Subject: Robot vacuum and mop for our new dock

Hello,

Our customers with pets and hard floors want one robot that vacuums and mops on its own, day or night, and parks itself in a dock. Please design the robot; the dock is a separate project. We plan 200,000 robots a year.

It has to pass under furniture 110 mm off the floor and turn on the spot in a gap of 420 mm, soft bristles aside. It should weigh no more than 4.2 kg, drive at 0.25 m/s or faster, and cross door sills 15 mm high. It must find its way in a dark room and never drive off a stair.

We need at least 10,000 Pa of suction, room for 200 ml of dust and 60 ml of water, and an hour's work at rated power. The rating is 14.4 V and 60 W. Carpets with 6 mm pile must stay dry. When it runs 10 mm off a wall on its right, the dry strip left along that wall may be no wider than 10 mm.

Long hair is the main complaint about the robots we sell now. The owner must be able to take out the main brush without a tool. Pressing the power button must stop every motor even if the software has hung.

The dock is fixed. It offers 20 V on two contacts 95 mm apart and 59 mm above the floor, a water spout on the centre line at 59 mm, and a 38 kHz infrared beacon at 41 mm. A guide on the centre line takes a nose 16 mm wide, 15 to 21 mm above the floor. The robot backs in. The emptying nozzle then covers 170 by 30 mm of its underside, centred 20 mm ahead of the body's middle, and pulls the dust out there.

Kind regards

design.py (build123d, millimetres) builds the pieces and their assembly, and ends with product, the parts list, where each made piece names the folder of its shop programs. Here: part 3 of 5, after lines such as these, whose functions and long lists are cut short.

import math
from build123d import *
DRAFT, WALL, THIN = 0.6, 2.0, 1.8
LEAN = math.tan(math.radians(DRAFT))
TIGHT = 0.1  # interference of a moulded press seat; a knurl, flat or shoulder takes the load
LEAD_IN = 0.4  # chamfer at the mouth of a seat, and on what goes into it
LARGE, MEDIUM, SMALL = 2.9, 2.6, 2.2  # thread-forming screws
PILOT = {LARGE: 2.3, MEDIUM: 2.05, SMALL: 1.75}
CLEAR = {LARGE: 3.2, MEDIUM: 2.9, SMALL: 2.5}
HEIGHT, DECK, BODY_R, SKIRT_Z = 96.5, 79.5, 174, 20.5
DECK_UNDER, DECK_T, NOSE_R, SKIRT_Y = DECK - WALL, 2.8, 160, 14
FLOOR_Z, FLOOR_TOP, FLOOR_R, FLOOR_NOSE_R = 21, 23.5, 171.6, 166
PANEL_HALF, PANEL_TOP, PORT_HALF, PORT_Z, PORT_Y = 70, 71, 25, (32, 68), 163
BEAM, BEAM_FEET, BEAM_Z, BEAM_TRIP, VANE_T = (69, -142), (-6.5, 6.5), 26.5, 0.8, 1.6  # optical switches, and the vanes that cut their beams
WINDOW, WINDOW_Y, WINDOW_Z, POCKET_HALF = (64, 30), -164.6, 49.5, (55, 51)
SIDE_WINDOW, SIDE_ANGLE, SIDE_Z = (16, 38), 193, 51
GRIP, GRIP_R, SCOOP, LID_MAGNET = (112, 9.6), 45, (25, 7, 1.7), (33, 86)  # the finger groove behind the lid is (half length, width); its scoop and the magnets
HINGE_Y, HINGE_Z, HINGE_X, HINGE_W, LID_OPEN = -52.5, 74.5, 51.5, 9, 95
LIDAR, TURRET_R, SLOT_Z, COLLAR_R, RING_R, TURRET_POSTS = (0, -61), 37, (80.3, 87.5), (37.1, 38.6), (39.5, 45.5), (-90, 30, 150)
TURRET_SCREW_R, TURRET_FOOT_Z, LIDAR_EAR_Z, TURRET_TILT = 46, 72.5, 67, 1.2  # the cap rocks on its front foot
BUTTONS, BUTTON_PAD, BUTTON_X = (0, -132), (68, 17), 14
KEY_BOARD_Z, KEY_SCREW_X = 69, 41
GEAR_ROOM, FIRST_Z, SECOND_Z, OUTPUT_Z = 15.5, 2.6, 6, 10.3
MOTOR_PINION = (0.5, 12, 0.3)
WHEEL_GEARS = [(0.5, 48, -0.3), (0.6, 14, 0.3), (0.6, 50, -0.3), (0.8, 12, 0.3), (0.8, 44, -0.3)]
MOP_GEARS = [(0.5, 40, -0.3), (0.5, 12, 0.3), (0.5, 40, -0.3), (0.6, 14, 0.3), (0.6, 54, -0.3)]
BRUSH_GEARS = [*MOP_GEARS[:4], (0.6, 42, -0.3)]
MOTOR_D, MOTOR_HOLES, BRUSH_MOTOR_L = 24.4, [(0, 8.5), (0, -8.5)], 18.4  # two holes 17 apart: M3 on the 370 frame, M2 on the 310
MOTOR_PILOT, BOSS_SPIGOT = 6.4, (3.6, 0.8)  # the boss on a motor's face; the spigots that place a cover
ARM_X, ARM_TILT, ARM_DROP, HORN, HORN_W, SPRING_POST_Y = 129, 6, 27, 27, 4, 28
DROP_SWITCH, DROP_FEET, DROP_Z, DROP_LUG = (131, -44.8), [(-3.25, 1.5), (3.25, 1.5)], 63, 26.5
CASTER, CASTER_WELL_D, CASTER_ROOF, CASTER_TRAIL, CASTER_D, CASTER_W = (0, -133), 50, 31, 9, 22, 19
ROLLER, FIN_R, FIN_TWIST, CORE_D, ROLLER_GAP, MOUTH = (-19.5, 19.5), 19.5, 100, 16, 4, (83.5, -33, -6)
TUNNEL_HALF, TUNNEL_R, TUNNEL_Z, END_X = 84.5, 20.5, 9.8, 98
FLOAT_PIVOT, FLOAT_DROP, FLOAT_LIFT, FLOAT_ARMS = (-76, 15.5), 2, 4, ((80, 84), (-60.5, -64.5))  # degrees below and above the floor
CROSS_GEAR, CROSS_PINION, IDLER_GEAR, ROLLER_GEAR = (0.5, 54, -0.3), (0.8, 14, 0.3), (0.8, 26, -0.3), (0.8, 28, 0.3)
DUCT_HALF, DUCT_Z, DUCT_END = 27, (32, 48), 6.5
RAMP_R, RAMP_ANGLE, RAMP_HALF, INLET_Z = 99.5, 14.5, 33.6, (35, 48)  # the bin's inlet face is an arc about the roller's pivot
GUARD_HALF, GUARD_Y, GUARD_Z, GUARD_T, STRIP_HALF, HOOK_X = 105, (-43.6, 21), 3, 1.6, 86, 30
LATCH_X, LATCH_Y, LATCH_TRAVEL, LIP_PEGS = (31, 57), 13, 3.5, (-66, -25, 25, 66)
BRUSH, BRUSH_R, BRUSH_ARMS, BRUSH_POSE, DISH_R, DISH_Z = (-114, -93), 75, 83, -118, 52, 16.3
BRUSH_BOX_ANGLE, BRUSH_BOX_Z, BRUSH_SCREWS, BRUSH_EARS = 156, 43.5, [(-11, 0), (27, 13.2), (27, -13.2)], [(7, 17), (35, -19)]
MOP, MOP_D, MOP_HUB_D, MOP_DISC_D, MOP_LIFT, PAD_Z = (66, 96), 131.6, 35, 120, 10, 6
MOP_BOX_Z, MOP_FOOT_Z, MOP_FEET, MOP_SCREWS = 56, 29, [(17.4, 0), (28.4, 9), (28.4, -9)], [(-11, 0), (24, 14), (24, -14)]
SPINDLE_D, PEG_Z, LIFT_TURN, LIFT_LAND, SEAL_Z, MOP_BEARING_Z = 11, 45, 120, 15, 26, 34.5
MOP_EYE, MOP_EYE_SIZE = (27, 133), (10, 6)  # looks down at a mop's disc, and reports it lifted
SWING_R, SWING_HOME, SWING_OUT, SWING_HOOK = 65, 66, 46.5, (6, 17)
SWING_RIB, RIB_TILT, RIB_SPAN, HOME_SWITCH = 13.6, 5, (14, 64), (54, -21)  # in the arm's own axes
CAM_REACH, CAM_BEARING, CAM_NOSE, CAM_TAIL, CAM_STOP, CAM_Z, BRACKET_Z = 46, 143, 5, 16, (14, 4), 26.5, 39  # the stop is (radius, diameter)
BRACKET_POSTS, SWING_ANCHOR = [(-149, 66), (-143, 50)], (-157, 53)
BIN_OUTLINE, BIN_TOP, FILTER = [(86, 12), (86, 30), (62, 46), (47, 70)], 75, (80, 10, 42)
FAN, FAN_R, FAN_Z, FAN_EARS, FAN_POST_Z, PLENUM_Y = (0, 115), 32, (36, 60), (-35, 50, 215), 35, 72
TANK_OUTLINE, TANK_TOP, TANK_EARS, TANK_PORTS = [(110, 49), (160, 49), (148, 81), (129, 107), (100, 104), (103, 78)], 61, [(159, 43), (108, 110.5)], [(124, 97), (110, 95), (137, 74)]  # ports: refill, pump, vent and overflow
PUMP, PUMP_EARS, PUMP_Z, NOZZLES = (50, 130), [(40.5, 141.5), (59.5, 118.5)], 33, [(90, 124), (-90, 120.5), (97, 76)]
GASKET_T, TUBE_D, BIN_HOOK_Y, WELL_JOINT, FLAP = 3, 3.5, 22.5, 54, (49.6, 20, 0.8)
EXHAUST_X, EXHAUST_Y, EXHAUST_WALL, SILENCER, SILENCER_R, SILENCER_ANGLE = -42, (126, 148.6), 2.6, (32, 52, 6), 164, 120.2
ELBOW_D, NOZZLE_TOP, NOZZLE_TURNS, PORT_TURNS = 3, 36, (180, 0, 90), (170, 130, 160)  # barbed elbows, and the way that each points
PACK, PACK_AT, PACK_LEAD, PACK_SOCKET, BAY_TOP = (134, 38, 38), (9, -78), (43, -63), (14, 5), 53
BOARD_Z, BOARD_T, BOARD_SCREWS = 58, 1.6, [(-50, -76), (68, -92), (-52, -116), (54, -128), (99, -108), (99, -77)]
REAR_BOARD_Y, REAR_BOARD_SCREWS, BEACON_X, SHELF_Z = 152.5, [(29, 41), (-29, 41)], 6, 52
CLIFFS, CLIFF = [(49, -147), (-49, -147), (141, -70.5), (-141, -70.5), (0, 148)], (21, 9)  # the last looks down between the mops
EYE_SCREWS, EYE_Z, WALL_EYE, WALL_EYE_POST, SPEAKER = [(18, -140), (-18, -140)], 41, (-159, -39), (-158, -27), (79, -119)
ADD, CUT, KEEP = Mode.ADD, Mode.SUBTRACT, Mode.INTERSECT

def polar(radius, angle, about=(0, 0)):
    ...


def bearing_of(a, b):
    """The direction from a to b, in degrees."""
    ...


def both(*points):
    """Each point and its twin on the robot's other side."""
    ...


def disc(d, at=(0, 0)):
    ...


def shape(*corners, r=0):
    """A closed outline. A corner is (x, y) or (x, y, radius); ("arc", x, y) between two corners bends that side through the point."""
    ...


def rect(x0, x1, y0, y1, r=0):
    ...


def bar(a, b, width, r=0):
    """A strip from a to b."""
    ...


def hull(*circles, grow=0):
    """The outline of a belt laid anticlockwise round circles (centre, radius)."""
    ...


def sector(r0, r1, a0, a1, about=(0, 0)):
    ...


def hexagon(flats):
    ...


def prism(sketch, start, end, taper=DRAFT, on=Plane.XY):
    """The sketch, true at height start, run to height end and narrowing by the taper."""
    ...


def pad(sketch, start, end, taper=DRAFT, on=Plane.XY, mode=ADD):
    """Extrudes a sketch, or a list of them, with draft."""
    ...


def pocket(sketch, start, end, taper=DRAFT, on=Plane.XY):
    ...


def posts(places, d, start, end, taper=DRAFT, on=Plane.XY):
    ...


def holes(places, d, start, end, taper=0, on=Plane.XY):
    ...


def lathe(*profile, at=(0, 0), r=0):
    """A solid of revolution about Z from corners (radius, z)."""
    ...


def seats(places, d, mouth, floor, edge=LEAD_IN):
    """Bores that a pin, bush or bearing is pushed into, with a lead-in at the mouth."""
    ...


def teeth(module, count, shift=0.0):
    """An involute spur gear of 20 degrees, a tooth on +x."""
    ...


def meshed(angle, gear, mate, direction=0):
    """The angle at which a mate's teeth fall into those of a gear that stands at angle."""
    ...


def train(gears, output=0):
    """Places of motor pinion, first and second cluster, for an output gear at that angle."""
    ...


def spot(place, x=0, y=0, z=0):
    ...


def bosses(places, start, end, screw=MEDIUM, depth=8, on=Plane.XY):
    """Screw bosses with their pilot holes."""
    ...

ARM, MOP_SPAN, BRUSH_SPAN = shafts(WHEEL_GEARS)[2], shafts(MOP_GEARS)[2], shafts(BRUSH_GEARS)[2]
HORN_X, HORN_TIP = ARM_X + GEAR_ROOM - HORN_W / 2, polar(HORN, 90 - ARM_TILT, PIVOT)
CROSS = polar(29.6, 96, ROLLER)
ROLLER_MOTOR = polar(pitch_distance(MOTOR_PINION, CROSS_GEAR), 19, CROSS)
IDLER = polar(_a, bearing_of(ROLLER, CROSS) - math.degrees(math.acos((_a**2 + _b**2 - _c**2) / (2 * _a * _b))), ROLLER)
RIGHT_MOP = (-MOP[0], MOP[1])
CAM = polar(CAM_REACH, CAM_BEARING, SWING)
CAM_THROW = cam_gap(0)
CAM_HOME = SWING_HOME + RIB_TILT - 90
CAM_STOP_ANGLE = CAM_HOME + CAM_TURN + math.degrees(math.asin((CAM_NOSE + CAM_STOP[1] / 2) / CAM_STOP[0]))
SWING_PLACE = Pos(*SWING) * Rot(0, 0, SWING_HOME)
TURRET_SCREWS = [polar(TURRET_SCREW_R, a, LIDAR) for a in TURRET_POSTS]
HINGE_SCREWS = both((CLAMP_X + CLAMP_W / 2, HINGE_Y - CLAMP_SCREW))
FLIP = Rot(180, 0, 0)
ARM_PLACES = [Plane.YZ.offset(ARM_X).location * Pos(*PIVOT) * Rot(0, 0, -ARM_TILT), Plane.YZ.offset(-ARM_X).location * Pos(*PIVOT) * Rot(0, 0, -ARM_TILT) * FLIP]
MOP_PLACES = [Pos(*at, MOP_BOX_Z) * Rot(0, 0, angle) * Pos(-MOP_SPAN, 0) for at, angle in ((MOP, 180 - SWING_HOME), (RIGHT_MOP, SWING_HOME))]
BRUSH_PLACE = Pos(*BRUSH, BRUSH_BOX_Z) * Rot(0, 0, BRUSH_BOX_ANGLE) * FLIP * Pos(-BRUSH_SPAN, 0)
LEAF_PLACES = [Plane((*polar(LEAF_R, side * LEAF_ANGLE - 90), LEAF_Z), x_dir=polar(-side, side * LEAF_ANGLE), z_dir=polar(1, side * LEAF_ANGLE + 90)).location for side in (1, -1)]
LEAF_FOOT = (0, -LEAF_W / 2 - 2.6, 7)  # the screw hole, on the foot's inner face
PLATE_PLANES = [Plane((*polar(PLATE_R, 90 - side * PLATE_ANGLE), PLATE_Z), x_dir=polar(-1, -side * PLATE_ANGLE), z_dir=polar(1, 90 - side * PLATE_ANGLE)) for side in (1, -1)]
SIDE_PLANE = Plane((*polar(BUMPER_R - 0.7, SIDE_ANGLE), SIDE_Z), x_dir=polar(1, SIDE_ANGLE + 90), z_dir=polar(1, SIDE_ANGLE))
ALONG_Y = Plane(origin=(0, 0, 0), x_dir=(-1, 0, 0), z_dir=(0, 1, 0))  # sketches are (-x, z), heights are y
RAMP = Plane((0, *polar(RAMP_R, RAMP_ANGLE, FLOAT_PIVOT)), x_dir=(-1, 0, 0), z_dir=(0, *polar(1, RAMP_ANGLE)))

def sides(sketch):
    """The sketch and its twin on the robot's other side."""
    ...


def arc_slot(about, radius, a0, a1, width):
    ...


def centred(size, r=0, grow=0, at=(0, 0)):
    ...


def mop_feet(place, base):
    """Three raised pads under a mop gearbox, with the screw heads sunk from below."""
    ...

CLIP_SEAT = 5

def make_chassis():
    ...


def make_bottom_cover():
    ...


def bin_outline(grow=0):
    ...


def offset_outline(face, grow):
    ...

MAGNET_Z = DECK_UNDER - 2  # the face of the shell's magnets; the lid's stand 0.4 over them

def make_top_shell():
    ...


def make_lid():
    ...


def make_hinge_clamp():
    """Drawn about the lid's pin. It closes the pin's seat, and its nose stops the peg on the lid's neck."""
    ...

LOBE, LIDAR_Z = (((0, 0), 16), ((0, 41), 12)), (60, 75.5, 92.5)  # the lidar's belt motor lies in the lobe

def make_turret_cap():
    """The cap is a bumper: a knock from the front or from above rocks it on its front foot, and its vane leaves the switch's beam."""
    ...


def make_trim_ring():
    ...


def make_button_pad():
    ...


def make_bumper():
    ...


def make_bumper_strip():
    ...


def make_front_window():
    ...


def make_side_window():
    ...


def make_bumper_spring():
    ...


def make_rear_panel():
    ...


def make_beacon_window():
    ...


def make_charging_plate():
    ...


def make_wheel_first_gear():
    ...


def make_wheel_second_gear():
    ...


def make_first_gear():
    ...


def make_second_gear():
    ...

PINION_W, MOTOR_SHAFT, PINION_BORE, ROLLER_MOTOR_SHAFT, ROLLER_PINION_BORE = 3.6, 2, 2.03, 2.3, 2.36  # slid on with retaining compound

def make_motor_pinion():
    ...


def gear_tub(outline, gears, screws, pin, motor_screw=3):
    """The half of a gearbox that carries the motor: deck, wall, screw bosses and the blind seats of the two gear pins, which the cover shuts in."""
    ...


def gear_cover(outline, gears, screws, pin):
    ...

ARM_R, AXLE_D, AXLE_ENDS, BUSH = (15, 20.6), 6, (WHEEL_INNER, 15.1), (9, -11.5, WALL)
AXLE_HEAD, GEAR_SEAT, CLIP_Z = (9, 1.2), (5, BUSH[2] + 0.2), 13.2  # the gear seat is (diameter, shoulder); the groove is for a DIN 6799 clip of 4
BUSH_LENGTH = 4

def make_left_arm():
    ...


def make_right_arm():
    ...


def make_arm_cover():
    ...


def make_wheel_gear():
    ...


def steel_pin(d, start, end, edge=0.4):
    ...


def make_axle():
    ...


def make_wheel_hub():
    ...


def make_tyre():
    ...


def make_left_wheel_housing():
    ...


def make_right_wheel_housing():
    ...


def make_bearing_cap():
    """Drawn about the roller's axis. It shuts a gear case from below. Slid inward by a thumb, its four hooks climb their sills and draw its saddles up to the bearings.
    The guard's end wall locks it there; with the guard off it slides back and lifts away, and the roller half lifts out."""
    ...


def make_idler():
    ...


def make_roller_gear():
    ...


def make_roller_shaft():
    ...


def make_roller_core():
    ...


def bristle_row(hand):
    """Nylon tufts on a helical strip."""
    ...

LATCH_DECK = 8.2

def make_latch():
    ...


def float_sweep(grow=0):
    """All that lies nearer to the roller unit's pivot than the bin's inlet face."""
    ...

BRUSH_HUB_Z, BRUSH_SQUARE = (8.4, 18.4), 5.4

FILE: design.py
def make_brush_gear():
    shoulder, end = BRUSH_BOX_Z - BRUSH_HUB_Z[1], BRUSH_BOX_Z - 12.4
    with BuildPart() as gear:
        pad(teeth(*BRUSH_GEARS[4]), OUTPUT_Z, GEAR_ROOM - 0.3, 0)
        pocket(disc(20) - disc(7), OUTPUT_Z, OUTPUT_Z + 2.8, 0)
        posts([(0, 0)], 8.2, GEAR_ROOM - 0.3, shoulder)
        pad(centred((BRUSH_SQUARE, BRUSH_SQUARE), 0.6), shoulder, end)
        holes([(0, 0)], 3.25, OUTPUT_Z, 17.2, DRAFT)
        holes([(0, 0)], 2, 17.2, shoulder - 2, DRAFT)
        holes([(0, 0)], PILOT[SMALL], end, end - 6, DRAFT)
    return gear.part


TUFT_ROOT, TUFT_HEADING, BRUSH_ARM_Z = polar(31, 26), -16, (9, 12.4)


def make_brush_hub():
    low, high = BRUSH_HUB_Z
    with BuildPart() as hub:
        add(lathe((0, low), (6, low), ("arc", 9.4, low + 1.5), (11, BRUSH_ARM_Z[1]), (10.9, high - 1.5), (9.3, high - 1.5), (9.1, low + 4), (4.9, low + 4), (4.8, high), (0, high)))
        for turn in (0, BRUSH_ARMS):  # two swept arms, which fling hair off their ends
            tip = [polar(2.2 * side, TUFT_HEADING + 90, TUFT_ROOT) for side in (1, -1)]
            pad(Rot(0, 0, turn) * shape(polar(9.8, 92), ("arc", *polar(21.4, 51)), tip[0], tip[1], ("arc", *polar(19, 41)), polar(9.8, 60)), BRUSH_ARM_Z[1], BRUSH_ARM_Z[0])
            pocket(Rot(0, 0, turn) * bar(polar(-4, TUFT_HEADING, TUFT_ROOT), polar(1, TUFT_HEADING, TUFT_ROOT), 2), BRUSH_ARM_Z[1], BRUSH_ARM_Z[1] - 2.2, 0)
        pocket(centred((BRUSH_SQUARE, BRUSH_SQUARE), 0.6, 0.1), high, 12.4)
        holes([(0, 0)], 5, low, low + 2.2)
        holes([(0, 0)], CLEAR[SMALL], low, high)
    return hub.part


def make_tuft():
    """A bundle of nylon bristles that fans out toward the floor."""
    root, length = BRUSH_ARM_Z[1] - 1.2, BRUSH_R - 26
    with BuildPart() as tuft:
        add(Solid.make_loft([Plane.YZ.offset(x) * centred(size, 0.4, at=(0, z)).outer_wire() for x, z, size in
                             ((-4, root, (2, 2)), (0.5, root, (2, 2)), (length * 0.25, 6.4, (3.6, 2)), (length * 0.6, 1.9, (7, 1.6)), (length, 0.7, (11, 1.2)))], ruled=True))
    return tuft.part


# ---------------------------------------------------------------- mops
def mop_box_outline(grow):
    return hull(((0, 0), 13.4), ((MOP_SPAN, 0), 18.8), grow=grow)


SHOE_Z, SHOE_R, SHOE_GAP, GARTER_D = (SEAL_Z + 4.1, MOP_BEARING_Z - 0.2), (7, 10.2), 3.2, 2

def make_mop_case():
    seat, seal = MOP_BEARING_Z - MOP_BOX_Z, SEAL_Z - MOP_BOX_Z
    with BuildPart() as case:
        gear_tub(mop_box_outline, MOP_GEARS, MOP_SCREWS, 2)
        # The well holds a lip seal, the two drag shoes between their lugs, and a 6802 bearing
        posts([(MOP_SPAN, 0)], 28.4, 0, seal - 0.9)
        add(lathe((0, WALL), (12.6, WALL), (12.25, seat + 5.6), (11.95, seat + 5), (11.95, seat), (10.7, seat), (10.6, seal + 4.2), (8.9, seal + 4.2), (8.5, seal + 3.8), (8.5, seal), (6.5, seal), (6.5, seal - 1.5), (0, seal - 1.5),
                  at=(MOP_SPAN, 0)), mode=CUT)
        pad([centred((SHOE_GAP - 0.6, 2), at=(MOP_SPAN, side * 10.4)) for side in (1, -1)], seal + 4, seat - 0.2)
        bosses(MOP_FEET, 0, MOP_FOOT_Z - MOP_BOX_Z, depth=22)
        pad(shape((SWING_HOOK[0] - 4, 13), (SWING_HOOK[0] + 4, 14), (SWING_HOOK[0] + 3, SWING_HOOK[1]), ("arc", SWING_HOOK[0], SWING_HOOK[1] + 3), (SWING_HOOK[0] - 3, SWING_HOOK[1])), GEAR_ROOM, GEAR_ROOM - 3, 0)
        holes([SWING_HOOK], 2, GEAR_ROOM - 3, GEAR_ROOM)
    return case.part


def make_mop_cover():
    with BuildPart() as cover:
        gear_cover(mop_box_outline, MOP_GEARS, MOP_SCREWS, 2)
        posts([(MOP_SPAN, 0)], 6.6, GEAR_ROOM, GEAR_ROOM - 0.3, 0)
        posts([(MOP_SPAN, 0)], 5 + TIGHT / 2, GEAR_ROOM - 0.3, OUTPUT_Z + LEAD_IN, 0)  # stub for a 685 bearing
        posts([(MOP_SPAN, 0)], 5 + TIGHT / 2, OUTPUT_Z + LEAD_IN, OUTPUT_Z, 45)
        holes([(MOP_SPAN, 0)], 2.2, GEAR_ROOM + WALL, OUTPUT_Z + 1.4, DRAFT)
    return cover.part


def make_drag_shoe():
    """A garter spring presses two of these on the spindle with 17 N in all. They drag with about 20 N mm, three times what it takes to screw a wet mop up its ramps."""
    (low, high), (neck, flange), bore = SHOE_Z, SHOE_R, SPINDLE_D / 2
    with BuildPart() as shoe:
        add(lathe((bore, low), (neck, low), (neck, high - 1.2), (flange, high - 1.2), (flange, high), (bore + 0.6, high), (bore, high - 0.6)))
        pad(rect(SHOE_GAP / 2, 12, -12, 12), low, high, 0, mode=KEEP)
    return shoe.part


def make_garter_spring():
    with BuildPart() as spring:
        with Locations((0, 0, SHOE_Z[1] - 1.2 - GARTER_D / 2)):
            Torus(SHOE_R[0] + GARTER_D / 2, GARTER_D / 2)
    return spring.part


PEG_D, PEG_ROOM = 3, 2.1  # the ramps lie so far over and under the pegs' path
SLEEVE_TOP, RAMP_SPAN = PEG_Z + MOP_LIFT + 5, (-15.6, LIFT_TURN + LIFT_LAND + 15.6)
SLEEVE_R = (15 + TIGHT) / 2  # pressed into a 6802 bearing
sleeve_r = lambda z: SLEEVE_R - (z - MOP_BEARING_Z - 5) * LEAN


def over_ramp(way, hand):
    """All that lies above the lower (-1) or the upper (1) ramps. At the top each runs into a level land, on which a lifted mop rests without any friction."""
    offset, level, top = way * PEG_ROOM, PEG_Z + MOP_LIFT + way * (PEG_D / 2 + 0.1), SLEEVE_TOP + 1
    knee, sections = (level - PEG_Z - offset) * LIFT_TURN / MOP_LIFT, []
    for k in range(9):
        angle = RAMP_SPAN[0] + (knee + 5 - RAMP_SPAN[0]) * k / 8
        path = PEG_Z + MOP_LIFT * angle / LIFT_TURN
        lean = (k / 4 - 1) * LEAN * 1.2
        sections.append(Rot(0, 0, hand * angle) * Wire.make_polygon([(r, hand * lean * (z - path), z) for r, z in ((5, path + offset), (8.2, path + offset), (8.2, top), (5, top))]))
    wedge = Solid.make_loft(sections) + prism(sector(4.8, 8.4, *sorted((hand * (knee - 10), hand * RAMP_SPAN[1]))), level, top + 0.2, -DRAFT)
    return [wedge, Rot(0, 0, 180) * wedge]


def lift_sleeve(hand):
    bore = SPINDLE_D / 2 + 0.15  # the bearing closes it by 0.05
    with BuildPart() as sleeve:
        add(lathe((bore, MOP_BEARING_Z), (SLEEVE_R - LEAD_IN, MOP_BEARING_Z), (SLEEVE_R, MOP_BEARING_Z + LEAD_IN), (SLEEVE_R, MOP_BEARING_Z + 5), (sleeve_r(SLEEVE_TOP), SLEEVE_TOP), (bore + 0.3, SLEEVE_TOP), (bore, MOP_BEARING_Z + 2.6)))
        add(over_ramp(-1, hand), mode=CUT)
    return sleeve.part


def mop_gear(hand):
    foot, top, web = MOP_BEARING_Z + 5, MOP_BOX_Z + GEAR_ROOM - 0.3, MOP_BOX_Z + OUTPUT_Z
    with BuildPart() as gear:
        pad(teeth(*MOP_GEARS[4]), web, top, 0)
        pocket(disc(27) - disc(15), top, web + 2, 0)
        add(lathe((SLEEVE_R, foot), (8.9, foot), (9.25, web), (0, web), (0, web - 2.4), (5.6, web - 2.4), (5.7, SLEEVE_TOP + 0.2), (sleeve_r(SLEEVE_TOP + 0.2), SLEEVE_TOP + 0.2)))
        ring = lathe((5.9, PEG_Z), (8, PEG_Z), (8, SLEEVE_TOP + 0.5), (5.72, SLEEVE_TOP + 0.5))
        add([wedge & ring for wedge in over_ramp(1, hand)])
        seats([(0, 0)], 11 - TIGHT, top, top - 5)
        holes([(0, 0)], 9, top - 5, top - 5.6)
    return gear.part


def make_left_lift_sleeve():
    return lift_sleeve(1)


def make_right_lift_sleeve():
    return lift_sleeve(-1)


def make_left_mop_gear():
    return mop_gear(1)


def make_right_mop_gear():
    return mop_gear(-1)


STEM_TOP, STEM_FLATS, SPINDLE_FOOT = 20, 7, 9


def spindle_profile(r):
    """Hollow from the top; below, a lead-in and the seat of the magnet."""
    top = PEG_Z + 3
    return [(0, STEM_TOP + 2), (2.1, STEM_TOP + 2), (2.1, STEM_TOP), (3.3, STEM_TOP), (3.3, SPINDLE_FOOT + 1.2), (4.5, SPINDLE_FOOT), (r - 0.5, SPINDLE_FOOT), (r, SPINDLE_FOOT + 0.5), (r, top - 0.5), (r - 0.5, top),
            (3.5, top), (3.5, top - 14), (0, top - 14)]


def make_mop_spindle():
    with BuildPart() as spindle:
        add(lathe(*spindle_profile(SPINDLE_D / 2)))
        pocket(hexagon(STEM_FLATS), SPINDLE_FOOT, STEM_TOP, 0)
        holes([(0, PEG_Z)], PEG_D, -SPINDLE_D, SPINDLE_D, on=Plane.YZ)
    return spindle.part


def make_mop_disc():
    hub, top = MOP_HUB_D / 2, PAD_Z + 2.4
    with BuildPart() as mop:
        add(lathe((0, 2.6), (hub - 0.4, 2.6, 1), (hub, PAD_Z), (MOP_DISC_D / 2, PAD_Z), (MOP_DISC_D / 2, top), (hub - THIN, top), (hub - THIN - 0.3, 2.6 + THIN), (0, 2.6 + THIN)))
        pad(hexagon(STEM_FLATS - 0.05), 4, STEM_TOP - 0.8)
        pad(hexagon(STEM_FLATS - 0.05 - 2 * LEAN * (STEM_TOP - 4.8)), STEM_TOP - 0.8, STEM_TOP, 30)
        pad([bar(polar(3, a), polar(hub - 1.2, a), 1.2) for a in range(30, 360, 60)], 4, top - 0.2)
        holes([(0, 0)], 4.2, STEM_TOP, STEM_TOP - 2)
        holes([(0, 0)], 3.2, STEM_TOP - 2, 5, DRAFT)
        holes([(0, 0)], 3, 2.6, 2.9)
        pocket([arc_slot((0, 0), r, a + 8, a + 52, 6) for r in (36, 46) for a in range(0, 360, 60)], PAD_Z, top, 0)  # water reaches the pad here
    return mop.part


PAD_T = 2


def make_mop_backing():
    with BuildPart() as backing:
        pad(disc(MOP_D - 6) - disc(MOP_HUB_D + 0.6), PAD_Z - PAD_T, PAD_Z, 0)
    return backing.part


def make_mop_pile():
    """Chenille pile: rings of tufts on a ground cloth, with a fringe at the edge."""
    # The tufts are 6 long and are drawn pressed to half of that, which puts about 4 N on the floor
    ground, fringe = PAD_Z - PAD_T - 1, 72
    with BuildPart() as pile:
        edge = [polar(MOP_D / 2 - 2.6 * (k % 4 > 1), (k - 0.5) * 90 / fringe) for k in range(4 * fringe)]
        pad(shape(*edge) - disc(MOP_HUB_D + 0.6), ground, ground + 1, 0)
        rings = [(r, round(2 * math.pi * r / 6)) for r in (21 + 5.55 * k for k in range(8))]
        tuft = prism(hexagon(4.4), ground, 0, 18)
        add([Rot(0, 0, 360 * (k + r) / count) * Pos(r, 0) * tuft for r, count in rings for k in range(count)])
    return pile.part


SWING_PLATE_Z, SWING_HUB_Z = (24, 26), (26, 55.2)


def make_swing_arm():
    """Drawn about its pivot, with x toward the mop."""
    (low, high), (x, y), tilt = SWING_PLATE_Z, HOME_SWITCH, Rot(0, 0, RIB_TILT)
    shift, rib = SWING_R - MOP_SPAN, [spot(tilt, *at)[:2] for at in ((RIB_SPAN[1], SWING_RIB - WALL), (RIB_SPAN[1], SWING_RIB), (RIB_SPAN[0], SWING_RIB))]
    with BuildPart() as arm:
        pad(shape((5.6, -7.5), (11, -12.5), (22, -15.5), (x + 1.5, -15.5), (x + 1.5, -12), (shift + 31, -5), (shift + 31, 5), (shift + 37, 13), *rib, (5.6, 7.5)), high, low, 0)
        pad(tilt * rect(*RIB_SPAN, SWING_RIB - WALL, SWING_RIB), high, CAM_Z + 6)  # the cam bears on this rib
        pad([bar((3, 3.4), (13.6, 13.6), 2), bar((3.2, -3.4), (10.8, -11), 2)], SWING_HUB_Z[0], 44)
        pad(centred((VANE_T + 0.2, 3), at=(x, -14)), high, BEAM_Z + 6)
        pad(rect(x - VANE_T / 2, x + VANE_T / 2, y - 0.8, -13), BEAM_Z + 3, BEAM_Z + 6, 0)  # this vane stands in the home switch
        posts([(0, 0)], 11.8, *SWING_HUB_Z)
        holes([(0, 0)], 6.6, *SWING_HUB_Z, DRAFT)
        for mouth, way in zip(SWING_HUB_Z, (1, -1)):
            seats([(0, 0)], 7.92, mouth, mouth + way * 5)
        mop_feet(Pos(shift, 0), low)
        holes([(shift, 0)], 24.9, low + 1, high)
    return arm.part


CAM_PIN_TOP = CAM_Z + 4


def make_swing_cam():
    """It runs on a steel pin, which takes the arm's load; the gearmotor's shaft sits loosely in the hub and only turns it."""
    tail = CAM_STOP[0] * math.sin(math.radians(CAM_HOME + 180 - CAM_STOP_ANGLE)) - CAM_STOP[1] / 2
    with BuildPart() as cam:
        pad([hull(((0, 0), CAM_NOSE), ((CAM_THROW, 0), CAM_NOSE)), rect(-CAM_TAIL, 0, -tail, tail, 0.5)], 0, 3, 0)
        posts([(0, 0)], 7.6, 3, BRACKET_Z - 1.6 - CAM_Z)
        seats([(0, 0)], 4.1, 0, CAM_PIN_TOP + 0.3 - CAM_Z)
        pocket(disc(3.2) & rect(-2, 2, -2, 1.05), 0, BRACKET_Z, 0)  # the flat of an N20 gearmotor's shaft
    return cam.part


CAM_MOTOR_HOLES = both((4.5, 0))  # N20 gearmotor: two M1.6 holes 9 apart


def make_cam_bracket():
    turn = Pos(*CAM) * Rot(0, 0, SWING_HOME + SWING_OUT)
    with BuildPart() as bracket:
        pad([bar(CAM, at, 7) for at in BRACKET_POSTS] + [disc(7, at) for at in BRACKET_POSTS] + [turn * centred((12, 10), 0.4, 1.6)], BRACKET_Z, BRACKET_Z + WALL, 0)
        pad(turn * centred((12, 10), 0.4, 1.6), BRACKET_Z + WALL, BRACKET_Z + 14)
        pocket(turn * centred((12, 10), grow=0.3), BRACKET_Z + 14, BRACKET_Z + 5)
        pocket(turn * centred((12, 10), grow=0.1), BRACKET_Z + 5, BRACKET_Z + WALL, 0)
        seats([CAM], 4.1, BRACKET_Z + WALL, BRACKET_Z, 0.3)
        holes([spot(turn, *at)[:2] for at in CAM_MOTOR_HOLES], 1.8, BRACKET_Z, BRACKET_Z + WALL)
        holes(BRACKET_POSTS, CLEAR[MEDIUM], BRACKET_Z, BRACKET_Z + WALL)
    return bracket.part


# ---------------------------------------------------------------- air and water
BIN_WALL, LID_WALL, SPIGOT, SEAL_GAP = 2, 1.6, 5, 1.4
FILTER_Y, FILTER_TOP, PLENUM_H, BARB_Z = BIN_OUTLINE[3][1] - BIN_WALL - 2.2, BIN_TOP - SPIGOT - 0.5, 46, 64.7

_sill, _top = (polar(RAMP_R + BIN_WALL, math.degrees(math.asin((z - FLOAT_PIVOT[1]) / (RAMP_R + BIN_WALL))), FLOAT_PIVOT) for z in (INLET_Z[0], INLET_Z[0] + FLAP[1] + 0.5))
FLAP_PLANE = Plane((0, *_sill), x_dir=(-1, 0, 0), z_dir=(0, *polar(1, bearing_of(_sill, _top) - 90)))  # a flat across the inside of the inlet's arc


def bin_body(inset=0):
    """The bin's outer body, or the room in it."""
    ramp = float_sweep(inset) & prism(rect(-RAMP_HALF - inset, RAMP_HALF + inset, 0, 40), FLOOR_TOP - 1, BIN_TOP)
    return prism(bin_outline(-inset), BIN_TOP, FLOOR_TOP + inset) - ramp


def bin_inlet():
    return rect(THIN - DUCT_HALF, DUCT_HALF - THIN, *INLET_Z, 3)


def bin_outlet():
    return rect(3.6 - FILTER[0] / 2, FILTER[0] / 2 - 3.6, BIN_TOP - PLENUM_H + 3.6, FILTER_TOP - 3.6, 1)


def make_bin():
    end, rear = BIN_OUTLINE[0][0], BIN_OUTLINE[3][1]
    with BuildPart() as box:
        add(bin_body())
        add(bin_body(BIN_WALL), mode=CUT)
        pocket(rect(-FLAP[0] / 2 - 1, FLAP[0] / 2 + 1, -1, FLAP[1] + 3), 2, 0, 20, FLAP_PLANE)
        # The filter wedges down between two ribs and the rear wall, onto a sill
        half, front = FILTER[0] / 2, FILTER_Y - FILTER[1] + LEAN * (FILTER_TOP - FLOOR_TOP - 1) - 0.03
        add([prism(s, FLOOR_TOP + 1, FILTER_TOP) & prism(bin_outline(-0.8), BIN_TOP, FLOOR_TOP) for s in sides(rect(half - 3, 58, front - 2.2, front))])
        pad(sides(rect(half + 0.1, half + 2.2, rear - 7, rear - 1.1)), FLOOR_TOP + 1, BIN_TOP - 14)
        pad(rect(-half, half, front + 4, front + 5.6), FLOOR_TOP + 1, FILTER_TOP - FILTER[2])
        pocket(bin_outlet(), rear - 3, rear + 1, 0, ALONG_Y)
        pocket(bin_inlet(), BIN_OUTLINE[0][1], RAMP.origin.Y + 6, 0, ALONG_Y)
        # Barbs for the lid's loops
        pad(sides(shape((end - 1, BARB_Z), (end + 0.9, BARB_Z), (end + 0.9, BARB_Z + 0.8), (end - 0.1, BARB_Z + 2.9), (end - 1, BARB_Z + 2.9))), -BIN_HOOK_Y - 2.7, -BIN_HOOK_Y + 2.7, 0, Plane.XZ)
    return box.part


def loop_window():
    return rect(BIN_HOOK_Y - 3, BIN_HOOK_Y + 3, BARB_Z - 0.1, BARB_Z + 3.4)


def make_bin_lid():
    end = BIN_OUTLINE[0][0]
    with BuildPart() as lid:
        pad([bin_outline(), *sides(rect(end - 1, end + 1.6, BIN_HOOK_Y - 5.5, BIN_HOOK_Y + 5.5))], BIN_TOP, BIN_TOP + LID_WALL, 0)
        pad(bin_outline(-BIN_WALL - SEAL_GAP) - bin_outline(-BIN_WALL - SEAL_GAP - 1.4), BIN_TOP, BIN_TOP - SPIGOT)
        # Two loops, which a fingernail lifts off the barbs
        pad(sides(rect(end + 0.1, end + 1.6, BIN_HOOK_Y - 5.5, BIN_HOOK_Y + 5.5)), BIN_TOP, BARB_Z - 2.7)
        pocket(loop_window(), -end - 3, end + 3, 0, Plane.YZ)
        # Two finger wells
        pad(sides(rect(7, 27, 24, 44, 5)), BIN_TOP, BIN_TOP - 8, 8)
        pocket(sides(rect(8.6, 25.4, 25.6, 42.4, 3.6)), BIN_TOP + LID_WALL, BIN_TOP - 8 + LID_WALL, 8)
    return lid.part


def make_bin_seal():
    with BuildPart() as tape:
        pad(bin_outline(2 - BIN_WALL - SEAL_GAP) - bin_outline(-BIN_WALL - SEAL_GAP), BIN_TOP - 0.5, BIN_TOP - 4.5, 0)
    return tape.part


def make_bin_flap():
    """Glued along its top, it fills the inlet and holds the dirt in. From 0.5 kPa the fan bends it inward, and the dock, which empties the bin through the roller's mouth, outward."""
    half, height, thick = FLAP[0] / 2, FLAP[1], FLAP[2]
    with BuildPart() as flap:
        pad(shape((-half, 0.4, 2.7), (half, 0.4, 2.7), (half, height + 0.4, 1), (-half, height + 0.4, 1)), 0, thick, 0)
    return flap.part


def make_filter_gasket():
    with BuildPart() as gasket:
        pad(centred((FILTER[0] - 1, FILTER[2]), 4) - centred((FILTER[0] - 1, FILTER[2]), 4, -3.2), 0, GASKET_T, 0)
    return gasket.part


PLENUM = Plane((0, PLENUM_Y - BIN_TOP * LEAN, 0), x_dir=(-1, 0, 0), z_dir=(0, 1, -LEAN))  # leans with the bin's rear wall


def plenum_mouth(grow=0):
    return rect(-FILTER[0] / 2 - grow, FILTER[0] / 2 + grow, BIN_TOP - PLENUM_H - grow, BIN_TOP + grow, 4 + grow)


def make_fan_duct():
    low, high, back = FAN_Z[1] - 0.15, BIN_TOP - 0.4, PLENUM_Y + 8.5
    with BuildPart() as duct:
        pad(plenum_mouth(), PLENUM_Y - 0.6, PLENUM_Y + THIN, 0, ALONG_Y)
        pocket(plenum_mouth(2), 0, -2, 0, PLENUM)
        pad(plenum_mouth(-2), PLENUM_Y, back, on=ALONG_Y)
        pad(rect(-24, 24, low, high - 1.7, 3), PLENUM_Y + 1, FAN[1] + 21, on=ALONG_Y)
        pocket(plenum_mouth(-3.6), PLENUM_Y - 0.6, back - THIN, on=ALONG_Y)
        pocket(rect(-22.4, 22.4, low + 1.6, high - 3.3, 1.6), PLENUM_Y + 1, FAN[1] + 19.4, on=ALONG_Y)
        holes([FAN], 32.3, low - 1, low + 4)
    return duct.part


def make_duct_gasket():
    with BuildPart() as gasket:
        pad(plenum_mouth() - plenum_mouth(-3.6), 0, GASKET_T, 0)
    return gasket.part


def make_silencer():
    with BuildPart() as foam:
        pad(centred(SILENCER[:2], 1), 0, SILENCER[2], 0)
    return foam.part


PORT_TOP = TANK_TOP + LID_WALL + 2.4


def tank_outline(grow=0):
    return offset_outline(shape(*TANK_OUTLINE, r=6), grow)


def make_tank():
    with BuildPart() as tank:
        pad(tank_outline(), TANK_TOP, FLOOR_TOP + 0.3)
        pad([bar(at, (at[0] + dx, at[1] + dy), 6.8) for at, (dx, dy) in zip(TANK_EARS, ((-7, 9), (1, -8)))] + [disc(6.8, at) for at in TANK_EARS], TANK_TOP, TANK_TOP - WALL, 0)
        pocket(tank_outline(-LID_WALL), TANK_TOP, FLOOR_TOP + 0.3 + LID_WALL)
        holes(TANK_EARS, CLEAR[MEDIUM], TANK_TOP - WALL, TANK_TOP)
    return tank.part


def make_tank_lid():
    top = TANK_TOP + LID_WALL
    with BuildPart() as lid:
        pad(tank_outline(), TANK_TOP, top, 0)
        pad(tank_outline(-LID_WALL - 0.1) - tank_outline(-LID_WALL - 1.3), TANK_TOP, TANK_TOP - 2, 0)
        posts(TANK_PORTS, ELBOW_D + 3, top, PORT_TOP)
        posts(TANK_PORTS[1:2], 6.4, TANK_TOP, FLOOR_TOP + 3.5)  # the pump's dip tube
        holes(TANK_PORTS[1:2], 3.6, FLOOR_TOP + 3.5, TANK_TOP, DRAFT)
        seats(TANK_PORTS, ELBOW_D + 0.05, PORT_TOP, TANK_TOP)
    return lid.part


# ---------------------------------------------------------------- boards
MAIN_BOARD_OUTLINE = [(-75, -68), (-75, -95), (-60, -95), (-60, -127), (-44, -143), (58, -143), (108, -108), (108, -80), (105, -76), (105, -51), (72, -51), (72, -68), (37, -68), (31, -84), (17, -96), (8, -98),
                      (8, -114), (-8, -114), (-8, -98), (-17, -96), (-31, -84), (-37, -68)]
KEY_BOARD, KEY_SOCKET, REAR_BOARD, REAR_SOCKETS = (90, 16), (28, 4.6), (66, 20), both((18, -4.9))
PITCH = {"VH": 3.96, "PH": 2, "ZH": 1.5, "GH": 1.25, "SH": 1}  # JST series
SOCKETS = {  # on the main board: x, y, turn, series, pins. Every lead has its own, and plugs that fit each other's socket have the same pinout
    "pack": (84, -78, 270, "VH", 3), "fan": (81, -55.5, 0, "PH", 6), "rear board": (97, -55.5, 0, "PH", 7), "roller": (77.5, -64, 0, "PH", 2), "pump": (86, -64, 0, "ZH", 2), "speaker": (73, -125, 0, "SH", 2),
    "left wheel": (103.5, -96, 90, "GH", 8), "right wheel": (-70.5, -76, 90, "GH", 8), "cam": (-62.5, -88, 90, "GH", 6), "left mop": (97.5, -64, 0, "GH", 5), "right mop": (-62.5, -75.5, 90, "GH", 5),
    "side brush": (-53.5, -125, 0, "GH", 2), "buttons": (29, -118.5, 0, "SH", 5), "obstacle": (16, -118.5, 0, "GH", 4), "lidar": (-20, -104, 0, "GH", 4),
    **{name: (*at, "GH", 3) for name, at in {
        "left drop": (101.5, -85.5, 0), "right drop": (-70.5, -88, 90), "left mop sensor": (89, -103.5, 0), "right mop sensor": (-39.5, -83, 90), "home": (-41.6, -73.5, 90), "turret": (19, -102.5, 0),
        "front left cliff": (52, -138, 0), "front right cliff": (-34, -118.5, 0), "left cliff": (89, -111, 0), "right cliff": (-55.5, -98.8, 90),
        "left bumper": (63.5, -126.5, 0), "right bumper": (-43, -118.5, 0), "wall": (-55.5, -107.5, 90), "carpet": (-25, -118.5, 0)}.items()},
}


def board(outline, screws, hole):
    with BuildPart() as part:
        pad(outline, 0, BOARD_T, 0)
        holes(screws, hole, 0, BOARD_T)
    return part.part


SOC, SOC_SIZE, SINK, SINK_FINS = (62, -109), (34, 20, 2.8), (30, 18, 13), 8  # an Onion Omega2S+ module; the sink covers its shield


def sink_section():
    width, _, height = SINK
    pitch, corners = (width - 1.6) / (SINK_FINS - 1), []
    for k in range(SINK_FINS):
        x = width / 2 - k * pitch
        corners += [(x, 3), (x, height), (x - 1.6, height), (x - 1.6, 3)]
    return [(-width / 2, 0), (width / 2, 0), *corners[1:-1]]


def make_heat_sink():
    with BuildPart() as sink:
        pad(shape(*sink_section()), -SINK[1] / 2, SINK[1] / 2, 0, Plane.XZ)
    return sink.part


def make_processor():
    with BuildPart() as chip:
        pad(centred(SOC_SIZE), 0, SOC_SIZE[2], 0)
    return chip.part


def make_main_board():
    return board(shape(*MAIN_BOARD_OUTLINE, r=1.5), BOARD_SCREWS, 2.7)


def make_button_board():
    return board(centred(KEY_BOARD, 1.5), both((KEY_SCREW_X, 0)), 2.4)


def make_rear_board():
    return board(centred(REAR_BOARD, 1.5), [(x, 0) for x, _ in REAR_BOARD_SCREWS], 2.4)


# ---------------------------------------------------------------- bought parts and springs
def tube(outer, inner, length):
    with BuildPart() as part:
        posts([(0, 0)], outer, 0, length, 0)
        holes([(0, 0)], inner, 0, length)
    return part.part


def bush(outer, inner, length):
    """A sintered bush, chamfered at both ends."""
    (a, b), edge = (inner / 2, outer / 2), 0.3
    with BuildPart() as part:
        add(lathe((a + edge, 0), (b - edge, 0), (b, edge), (b, length - edge), (b - edge, length), (a + edge, length), (a, length - edge), (a, edge)))
    return part.part


def pan_screw(d, length, head, height, point):
    """A pan head with a cross recess; the shank points to -z."""
    with BuildPart() as screw:
        add(lathe((0, -length), (0.1 * d if point else 0.38 * d, -length), (d / 2, (0.8 if point else 0.12) * d - length), (d / 2, 0), (head / 2, 0), (head / 2, 0.52 * height), (0.32 * head, height), (0, height)))
        pocket([Rot(0, 0, a) * centred((0.55 * head, 0.13 * head)) for a in (0, 90)], height, 0.45 * height, 0)
    return screw.part


def tapping_screw(d, length):
    return pan_screw(d, length, 1.9 * d, 0.83 * d, True)


def dowel(d, length):
    return steel_pin(d, 0, length, d / 10)


def motor_can(d, length, screw, pitch, tail=0, pilot=MOTOR_PILOT, shaft=MOTOR_SHAFT):
    """A motor: its face on z = 0, two tapped holes, and an encoder on its tail if it has one."""
    with BuildPart() as can:
        add(lathe((0, -length), (d / 2, -length, 0.6), (d / 2, 0, 1), (pilot / 2, 0), (pilot / 2, 1.5), (0, 1.5)))
        if tail:
            posts([(0, 0)], d - 3, -length, -length - tail, 0)
        holes([(0, 0)], shaft + 0.06, 1.5, -14)
        holes([(0, pitch / 2), (0, -pitch / 2)], screw, 0, -3.6)
    return can.part


def make_cam_gearmotor():
    with BuildPart() as motor:
        pad(centred((12, 10)), 0, -9, 0)
        pad(disc(12) & centred((12, 10)), -9, -24, 0)
        posts([(0, 0)], 4, 0, 0.7, 0)
        holes([(0, 0)], 3.06, 0.7, -5)
        holes(CAM_MOTOR_HOLES, 1.6, 0, -2.6)
    return motor.part


def make_cam_shaft():
    with BuildPart() as shaft:
        posts([(0, 0)], 3, -5, 9.5, 0)
        pocket(rect(-2, 2, -2, -1), 2, 9.5, 0)
    return shaft.part


def e_clip(groove, outer, thick):
    with BuildPart() as clip:
        pad(disc(outer) - disc(groove) - shape((0, 0), (outer, -0.65 * outer), (outer, 0.65 * outer)), 0, thick, 0)
    return clip.part


def make_lidar_base():
    with BuildPart() as base:
        pad([disc(66), hull(*LOBE)], LIDAR_Z[0], LIDAR_Z[1] - 0.5, 0)
        pad([hull(((0, 0), 9), (polar(TURRET_SCREW_R, a), 4.6)) for a in TURRET_POSTS], LIDAR_EAR_Z - WALL, LIDAR_EAR_Z, 0)
        holes([polar(TURRET_SCREW_R, a) for a in TURRET_POSTS], CLEAR[MEDIUM], LIDAR_Z[0], LIDAR_EAR_Z)
        holes([(0, 0)], 25.1, LIDAR_Z[1], LIDAR_Z[1] - 9)
    return base.part


def make_lidar_head():
    with BuildPart() as head:
        add(lathe((0, LIDAR_Z[1] - 9), (12.5, LIDAR_Z[1] - 9), (12.5, LIDAR_Z[1]), (33, LIDAR_Z[1]), (33, LIDAR_Z[2], 2), (0, LIDAR_Z[2])))
        pocket([rect(x - 7.5, x + 7.5, 80.5, 86.5, 2.5) for x in (-11, 11)], 34, 25, 0, Plane.XZ)  # laser and receiver
        posts([(x, 83.5) for x in (-11, 11)], 5, 25, 27, 0, Plane.XZ)
    return head.part


FAN_EAR_Z = (FAN_POST_Z + 2, FAN_POST_Z + 4)


def make_fan():
    low, high = FAN_Z
    with BuildPart() as fan:
        pad([disc(2 * FAN_R), rect(-44, 0, 12.6, FAN_R)], low + 2, high, 0)
        posts([(0, 0)], 38, low + 2, FLOOR_TOP + 2, 0)
        posts([(0, 0)], 32, high, high + 3, 0)
        pad([hull(((0, 0), 12), (polar(FAN_R + 6, a), 4.6)) for a in FAN_EARS], *FAN_EAR_Z, 0)
        holes([polar(FAN_R + 6, a) for a in FAN_EARS], 5.6, low, high)
        holes([(0, 0)], 2 * FAN_R - 3.5, low + 8, high - 2)
        pocket(rect(-45, 0, 14.4, FAN_R - 1.8), low + 8, high - 2, 0)
        holes([(0, 0)], 28, high - 2, high + 3)
        holes([(0, 0)], 4.06, low + 8, low - 6)
    return fan.part


def make_impeller():
    low = FAN_Z[0] + 9
    with BuildPart() as impeller:
        add(lathe((0, low - 15), (2, low - 15), (2, low), (24, low), (24, low + 1.2), (8, low + 1.2), (3, low + 7), (0, low + 7)))
        pad([bar(polar(10, a), polar(23.5, a + 45), 1) for a in range(0, 360, 40)], low + 1, low + 11, 0)
    return impeller.part


def make_grommet():
    with BuildPart() as grommet:
        add(lathe((2, 0), (4, 0), (4, 2), (2.8, 2), (2.8, 4), (4, 4), (4, 5.5), (2, 5.5)))
    return grommet.part


def make_grommet_sleeve():
    with BuildPart() as sleeve:
        add(lathe((1.45, 0), (2, 0), (2, 5.5), (4, 5.5), (4, 6), (1.45, 6)))
    return sleeve.part


PUMP_BARBS = (-6, 0, 6)  # to the left mop, from the tank, to the right mop
BARB_L, ELBOW_H, VALVE_BARB = 6, 2.4, (4, -7.5)


def barb(x, y, z, turn=0):
    """A barb for silicone tube 2 x 3.5, along x."""
    return Pos(x, y, z) * Rot(0, 0, turn) * Rot(0, 90, 0) * lathe((0, -2), (1.1, -2), (1.1, BARB_L / 2), (1.4, BARB_L / 2), (0.95, BARB_L), (0, BARB_L))


def make_elbow():
    with BuildPart() as elbow:
        posts([(0, 0)], ELBOW_D, 0, -4, 0)
        posts([(0, 0)], 2 * ELBOW_H, 0, 2 * ELBOW_H, 0)
        add(barb(ELBOW_H, 0, ELBOW_H))
        holes([(0, 0)], 1.4, -4, ELBOW_H + 0.9)
        holes([(0, ELBOW_H)], 1.3, 0, ELBOW_H + BARB_L, on=Plane.YZ)
    return elbow.part


def make_pump():
    ears = [(x - PUMP[0], y - PUMP[1]) for x, y in PUMP_EARS]
    with BuildPart() as pump:
        posts([(0, 0)], 22, FLOOR_TOP + 1, PUMP_Z + 14, 0)
        posts([(0, 0)], 20, PUMP_Z + 14, PUMP_Z + 36, 0)
        pad([hull(((0, 0), 10), (at, 3.4)) for at in ears], PUMP_Z, PUMP_Z + WALL, 0)
        holes(ears, CLEAR[MEDIUM], PUMP_Z, PUMP_Z + WALL)
        add([barb(10.5, y, PUMP_Z + 8) for y in PUMP_BARBS])
    return pump.part


def make_valve():
    with BuildPart() as valve:
        add(lathe((0, -10.5), (3.95, -10.5), (3.95, -THIN - 1.2), (5.2, -THIN - 1.2), (5.2, -THIN), (3.95, -THIN), (3.95, 1.4), (3.2, 1.4), (1.5, -2), (1.5, -9), (0, -9)))
        add(barb(-VALVE_BARB[0], 0, VALVE_BARB[1], 180))
        holes([(0, VALVE_BARB[1])], 1.3, 0, -VALVE_BARB[0] - BARB_L, on=Plane.YZ)
    return valve.part


def make_filter():
    half, thick, height = FILTER[0] / 2, FILTER[1], FILTER[2]
    with BuildPart() as pack:
        pad(rect(-half, half, 0, thick), height, 0)
        for face, way in ((0, 1), (thick, -1)):  # pleats
            pocket([shape((x - 1.7, face), (x, face + way * 3.5), (x + 1.7, face)) for x in range(-34, 35, 4)], 3.4, height - 3.4, 0)
    return pack.part


def make_pack():
    plug = (PACK_LEAD[0] - PACK_AT[0], PACK_LEAD[1] - PACK_AT[1])
    with BuildPart() as pack:
        pad(centred(PACK[1:], 9), -PACK[0] / 2, PACK[0] / 2, 0, Plane.YZ)
        pad(centred(PACK_SOCKET, 1, 1, plug), 10, PACK[2] / 2, 0)
        pocket(centred((10, 3), at=plug), PACK[2] / 2, PACK[2] / 2 - 3, 0)
    return pack.part


def clip_body(size, low):
    """A module's body with a flange below and a sprung barb at each end."""
    half, top = size[0] / 2, low + CLIP_SEAT
    pad(centred(size, 1), low, top, 0)
    pad(centred(size, 1, 0.6), low, low + 0.8, 0)
    pocket(sides(rect(half - 1.4, half - 0.6, -size[1], size[1])), low + 0.8, top, 0)
    pad(sides(shape((half - 0.6, top), (half + 0.6, top), (half, top + 1.2), (half - 0.6, top + 1.2))), -1.4, 1.4, 0, Plane.XZ)


def make_pack_socket():
    with BuildPart() as socket:
        clip_body(PACK_SOCKET, 0)
        pad(centred((10, 3)), 0, -3.2, 0)
    return socket.part


def make_cliff_sensor():
    with BuildPart() as sensor:
        clip_body(CLIFF, FLOOR_TOP - CLIP_SEAT)
        pad([centred((8.6, 5.6), 1, at=(x, 1)) for x in (-5, 5)], FLOOR_TOP - CLIP_SEAT, 16.4, 0)
        posts([(-5, 1), (5, 1)], 3.4, 16.4, 15.8, 0)
    return sensor.part


def make_mop_sensor():
    with BuildPart() as sensor:
        clip_body(MOP_EYE_SIZE, FLOOR_Z)
        holes(both((1.6, 0)), 2.2, FLOOR_Z, FLOOR_Z + 0.5)
    return sensor.part


def make_carpet_sensor():
    with BuildPart() as sensor:
        add(lathe((0, 13.6), (5, 13.6), (5, 13), (7, 13), (7, FLOOR_TOP + 2), (0, FLOOR_TOP + 2)))
    return sensor.part


def make_obstacle_sensor():
    with BuildPart() as sensor:
        pad(rect(-25, 25, -156, -144.6, 1), WINDOW_Z - 12, WINDOW_Z + 12, 0)
        pad([hull((at, 3.4), ((at[0], -148), 3.3)) for at in EYE_SCREWS], EYE_Z, EYE_Z + WALL, 0)
        holes(EYE_SCREWS, CLEAR[MEDIUM], EYE_Z, EYE_Z + WALL)
        holes([(x, WINDOW_Z) for x in (-18, 0, 18)], 9, -156, -154.5, on=ALONG_Y)  # two line lasers and the camera
    return sensor.part

def make_wall_sensor():
    with BuildPart() as sensor:
        pad(centred((10, 13), 1, at=WALL_EYE), PUMP_Z, SIDE_Z + 16, 0)
        pad(hull((WALL_EYE_POST, 3.4), (WALL_EYE, 4)), PUMP_Z, PUMP_Z + WALL, 0)
        holes([WALL_EYE_POST], CLEAR[MEDIUM], PUMP_Z, PUMP_Z + WALL)
        holes([(WALL_EYE[1], SIDE_Z + k) for k in (-9, 9)], 7, WALL_EYE[0] - 5, WALL_EYE[0] - 4, on=Plane.YZ)
    return sensor.part


def make_beam_switch():
    """The beam crosses the middle of the slot."""
    with BuildPart() as switch:
        pad(centred((18, 6.4), 1), 0, 2, 0)
        pad(sides(rect(2.5, 4.1, -3.2, 3.2)), 2, 8, 0)
        holes([(x, 0) for x in BEAM_FEET], CLEAR[SMALL], 0, 2)
    return switch.part


def make_drop_switch():
    with BuildPart() as switch:
        pad(centred((12.8, 6.4)), 0, 5, 0)
        pocket(rect(-1.05, 1.05, -3.2, 2.6), 0.95, 4.05, 0)
        holes(DROP_FEET, CLEAR[SMALL], 0, 5)
    return switch.part


def make_drop_plunger():
    with BuildPart() as plunger:
        pad(rect(-1, 1, -6.8, -0.6), 1, 4, 0)
    return plunger.part


def make_speaker():
    with BuildPart() as speaker:
        add(lathe((0, 1.6), (11.5, 0.6), (11.5, 0), (13, 0), (13, 3.2), (8, 4), (8, 7), (0, 7)))
    return speaker.part


# Coil springs: (wire, outside, free length)
WHEEL_SPRING, SWING_SPRING, LATCH_SPRING, TURRET_SPRING = (0.9, 7, 44), (0.5, 5, 24), (0.3, 3, 18), (0.4, 7.2, 10)
WHEEL_SPRING_Y = (HORN_TIP[0] + 3.5, SPRING_POST_Y + 0.05)
_hook = spot(MOP_PLACES[1], *SWING_HOOK)[:2]
SWING_SPRING_ENDS = [(*polar(r, bearing_of(_hook, SWING_ANCHOR), at), MOP_BOX_Z + GEAR_ROOM - 3.4) for r, at in ((3, _hook), (-4.4, SWING_ANCHOR))]
LATCH_SPRING_LENGTH = 14


def coil(spring, length):
    return tube(spring[1], spring[1] - 2 * spring[0], length)


def make_wheel_spring():
    return coil(WHEEL_SPRING, WHEEL_SPRING_Y[1] - WHEEL_SPRING_Y[0])


def make_swing_spring():
    return coil(SWING_SPRING, math.dist(*SWING_SPRING_ENDS))


def make_latch_spring():
    return coil(LATCH_SPRING, LATCH_SPRING_LENGTH)


def make_turret_spring():
    return coil(TURRET_SPRING, TURRET_FOOT_Z - LIDAR_EAR_Z)


# ---------------------------------------------------------------- assembly
if __name__ == "__main__":
    ACROSS, SIDES = Plane.YZ.location, (1, -1)
    hands = (Location(), FLIP)
    down = lambda at, z: Pos(*at, z)
    up = lambda at, z: Pos(*at, z) * FLIP
    large, medium, small, long_screw, longer = (tapping_screw(*size) for size in ((LARGE, 9.5), (MEDIUM, 8), (SMALL, 6.5), (MEDIUM, 22), (MEDIUM, 10)))
    fan_screw, motor_screw, roller_motor_screw = tapping_screw(MEDIUM, 13), pan_screw(3, 5, 5.6, 2.4, False), pan_screw(2.5, 5, 5, 2.1, False)
    thin_pin, thick_pin, rotor, pinion = dowel(2, 14), dowel(3, 14), steel_pin(MOTOR_SHAFT, -14, FIRST_Z - 0.4 + PINION_W, 0.2), make_motor_pinion()
    wheel_motor, mop_motor = motor_can(MOTOR_D, 30.8, 3, 17, 5), motor_can(MOTOR_D, 30, 3, 17)
    small_inner, small_outer, large_inner, large_outer = tube(6.9, 5, 5), tube(11, 7.2, 5), tube(17.9, 15, 5), tube(24, 18.3, 5)
    wheel_bush, cross_bush, swing_bush, magnet, seal = bush(BUSH[0], AXLE_D + 0.04, BUSH_LENGTH), bush(9, 6.04, 4), bush(8, 5.04, 5), steel_pin(4, 0, 2, 0.15), tube(17.3, SPINDLE_D - 0.6, 4)
    first_gear, second_gear, wheel_first, wheel_second, wheel_gear = make_first_gear(), make_second_gear(), make_wheel_first_gear(), make_wheel_second_gear(), make_wheel_gear()
    arm_cover, axle, wheel_hub, tyre, wheel_spring, drop_switch = make_arm_cover(), make_axle(), make_wheel_hub(), make_tyre(), make_wheel_spring(), make_drop_switch()
    idler, roller_gear, roller_shaft, roller_core, latch, latch_spring = make_idler(), make_roller_gear(), make_roller_shaft(), make_roller_core(), make_latch(), make_latch_spring()
    mop_case, mop_cover, spindle, mop_disc, backing, pile = make_mop_case(), make_mop_cover(), make_mop_spindle(), make_mop_disc(), make_mop_backing(), make_mop_pile()
    leaf, plate, clamp, tuft, cliff, beam_switch, grommet = make_bumper_spring(), make_charging_plate(), make_hinge_clamp(), make_tuft(), make_cliff_sensor(), make_beam_switch(), make_grommet()
    left_row, right_row = bristle_row(1), bristle_row(-1)
    bearing_cap, shoe, garter, elbow, mop_sensor, beacon_window, turret_spring = make_bearing_cap(), make_drag_shoe(), make_garter_spring(), make_elbow(), make_mop_sensor(), make_beacon_window(), make_turret_spring()
    end_inner, end_outer, axle_clip, peg = tube(5.6, 4, 4), tube(9, 5.9, 4), e_clip(4, 9, 0.7), dowel(PEG_D, 14)

    brush_angle = BRUSH_BOX_ANGLE - BRUSH_POSE
    boxes = [(place, WHEEL_GEARS, 0) for place in ARM_PLACES] + [(place, MOP_GEARS, 0) for place in MOP_PLACES] + [(BRUSH_PLACE, BRUSH_GEARS, brush_angle)]
    motors, firsts, seconds = ([place * train(gears, angle)[k] for place, gears, angle in boxes] for k in range(3))
    axles = [place * Pos(ARM, 0) for place in ARM_PLACES]
    wheels = [place * Rot(0, 0, side * (ARM_TILT - 90)) for place, side in zip(axles, SIDES)]
    mops = [Pos(*at) * Rot(0, 0, angle) for at, angle in ((MOP, 180 - SWING_HOME), (RIGHT_MOP, SWING_HOME))]
    brush = Pos(*BRUSH) * Rot(0, 0, BRUSH_POSE)
    caster_axle = Pos(*CASTER) * ACROSS * Pos(CASTER_TRAIL, CASTER_D / 2)
    idler_angle = meshed(0, ROLLER_GEAR, IDLER_GEAR, bearing_of(ROLLER, IDLER))
    cross_angle = meshed(idler_angle, IDLER_GEAR, CROSS_PINION, bearing_of(IDLER, CROSS))
    rollers, idlers, crosses = ([ACROSS * Pos(*at) * Rot(0, 0, angle) * hand for hand in hands] for at, angle in ((ROLLER, 0), (IDLER, idler_angle), (CROSS, cross_angle)))
    roller_motor = ACROSS * Pos(*ROLLER_MOTOR, TUNNEL_HALF) * Rot(0, 0, bearing_of(CROSS, ROLLER_MOTOR))
    roller_pinion = ACROSS * Pos(*ROLLER_MOTOR, TUNNEL_HALF + FIRST_Z - 0.4) * Rot(0, 0, meshed(cross_angle, CROSS_GEAR, MOTOR_PINION, bearing_of(CROSS, ROLLER_MOTOR)))
    latches = [Pos(0, LATCH_Y) * Rot(0, 0, a) for a in (0, 180)]
    latch_z = (GUARD_Z + GUARD_T + LATCH_DECK) / 2
    swing, cam = SWING_PLACE, Pos(*CAM) * Rot(0, 0, CAM_HOME)
    caps = [Pos(0, ROLLER[0]) * Rot(0, 0, a) for a in (0, 180)]
    elbows = [Pos(*at, z) * Rot(0, 0, turn) for places, z, turns in ((TANK_PORTS, PORT_TOP, PORT_TURNS), (NOZZLES, NOZZLE_TOP, NOZZLE_TURNS)) for at, turn in zip(places, turns)]
    valve = ALONG_Y.location * Pos(0, sum(PORT_Z) / 2 + 9, PORT_Y)
    spring_start, spring_end = (Vector(end) for end in SWING_SPRING_ENDS)
    leaf_feet = [spot(place, *LEAF_FOOT) for place in LEAF_PLACES]
    rear_board = Plane((0, REAR_BOARD_Y - BOARD_T, REAR_BOARD_SCREWS[0][1]), x_dir=(-1, 0, 0), z_dir=(0, 1, 0)).location

    assembly = Compound(children=[
        Location() * make_chassis(),  # Chassis-1
        Location() * make_bottom_cover(),  # Bottom cover-1
        Location() * make_top_shell(),  # Top shell-1
        Location() * make_lid(),  # Lid-1
        *[Pos(x, HINGE_Y, HINGE_Z) * Rot(0, 0, 180) * clamp for x, _ in HINGE_SCREWS],  # Hinge clamp
        Pos(*LIDAR) * make_turret_cap(),  # Turret cap-1
        *[down(at, LIDAR_EAR_Z) * turret_spring for at in TURRET_SCREWS[1:]],  # Turret spring
        *[down(at, z) * magnet for z in (MAGNET_Z + 0.4, MAGNET_Z - 2) for at in both(LID_MAGNET)],  # Lid magnet
        Pos(*LIDAR, DECK - 0.9) * make_trim_ring(),  # Trim ring-1
        Pos(*BUTTONS, DECK_UNDER) * make_button_pad(),  # Button pad-1
        Location() * make_bumper(),  # Bumper-1
        Location() * make_bumper_strip(),  # Bumper strip-1
        Pos(0, WINDOW_Y + THIN, WINDOW_Z) * Rot(90, 0, 0) * make_front_window(),  # Front window-1
        SIDE_PLANE.location * make_side_window(),  # Side window-1
        *[place * leaf for place in LEAF_PLACES],  # Bumper spring
        Location() * make_rear_panel(),  # Rear panel-1
        *[ALONG_Y.location * Pos(side * BEACON_X, sum(PORT_Z) / 2 - 9, PORT_Y - THIN) * beacon_window for side in SIDES],  # Beacon window
        *[plane.location * plate for plane in PLATE_PLANES],  # Charging plate
        # Wheel modules and caster
        Location() * make_left_wheel_housing(),  # Left wheel housing-1
        Location() * make_right_wheel_housing(),  # Right wheel housing-1
        ARM_PLACES[0] * make_left_arm(),  # Left wheel arm-1
        ARM_PLACES[1] * make_right_arm(),  # Right wheel arm-1
        *[place * arm_cover for place in ARM_PLACES],  # Arm cover
        *[place * wheel_motor for place in ARM_PLACES],  # Wheel motor
        *[place * rotor for place in ARM_PLACES],  # Wheel motor rotor
        *[place * wheel_first for place in firsts[:2]],  # Wheel first gear
        *[place * wheel_second for place in seconds[:2]],  # Wheel second gear
        *[place * wheel_gear for place in axles],  # Wheel gear
        *[place * axle for place in axles],  # Axle
        *[place * Pos(0, 0, CLIP_Z) * axle_clip for place in axles],  # Axle clip
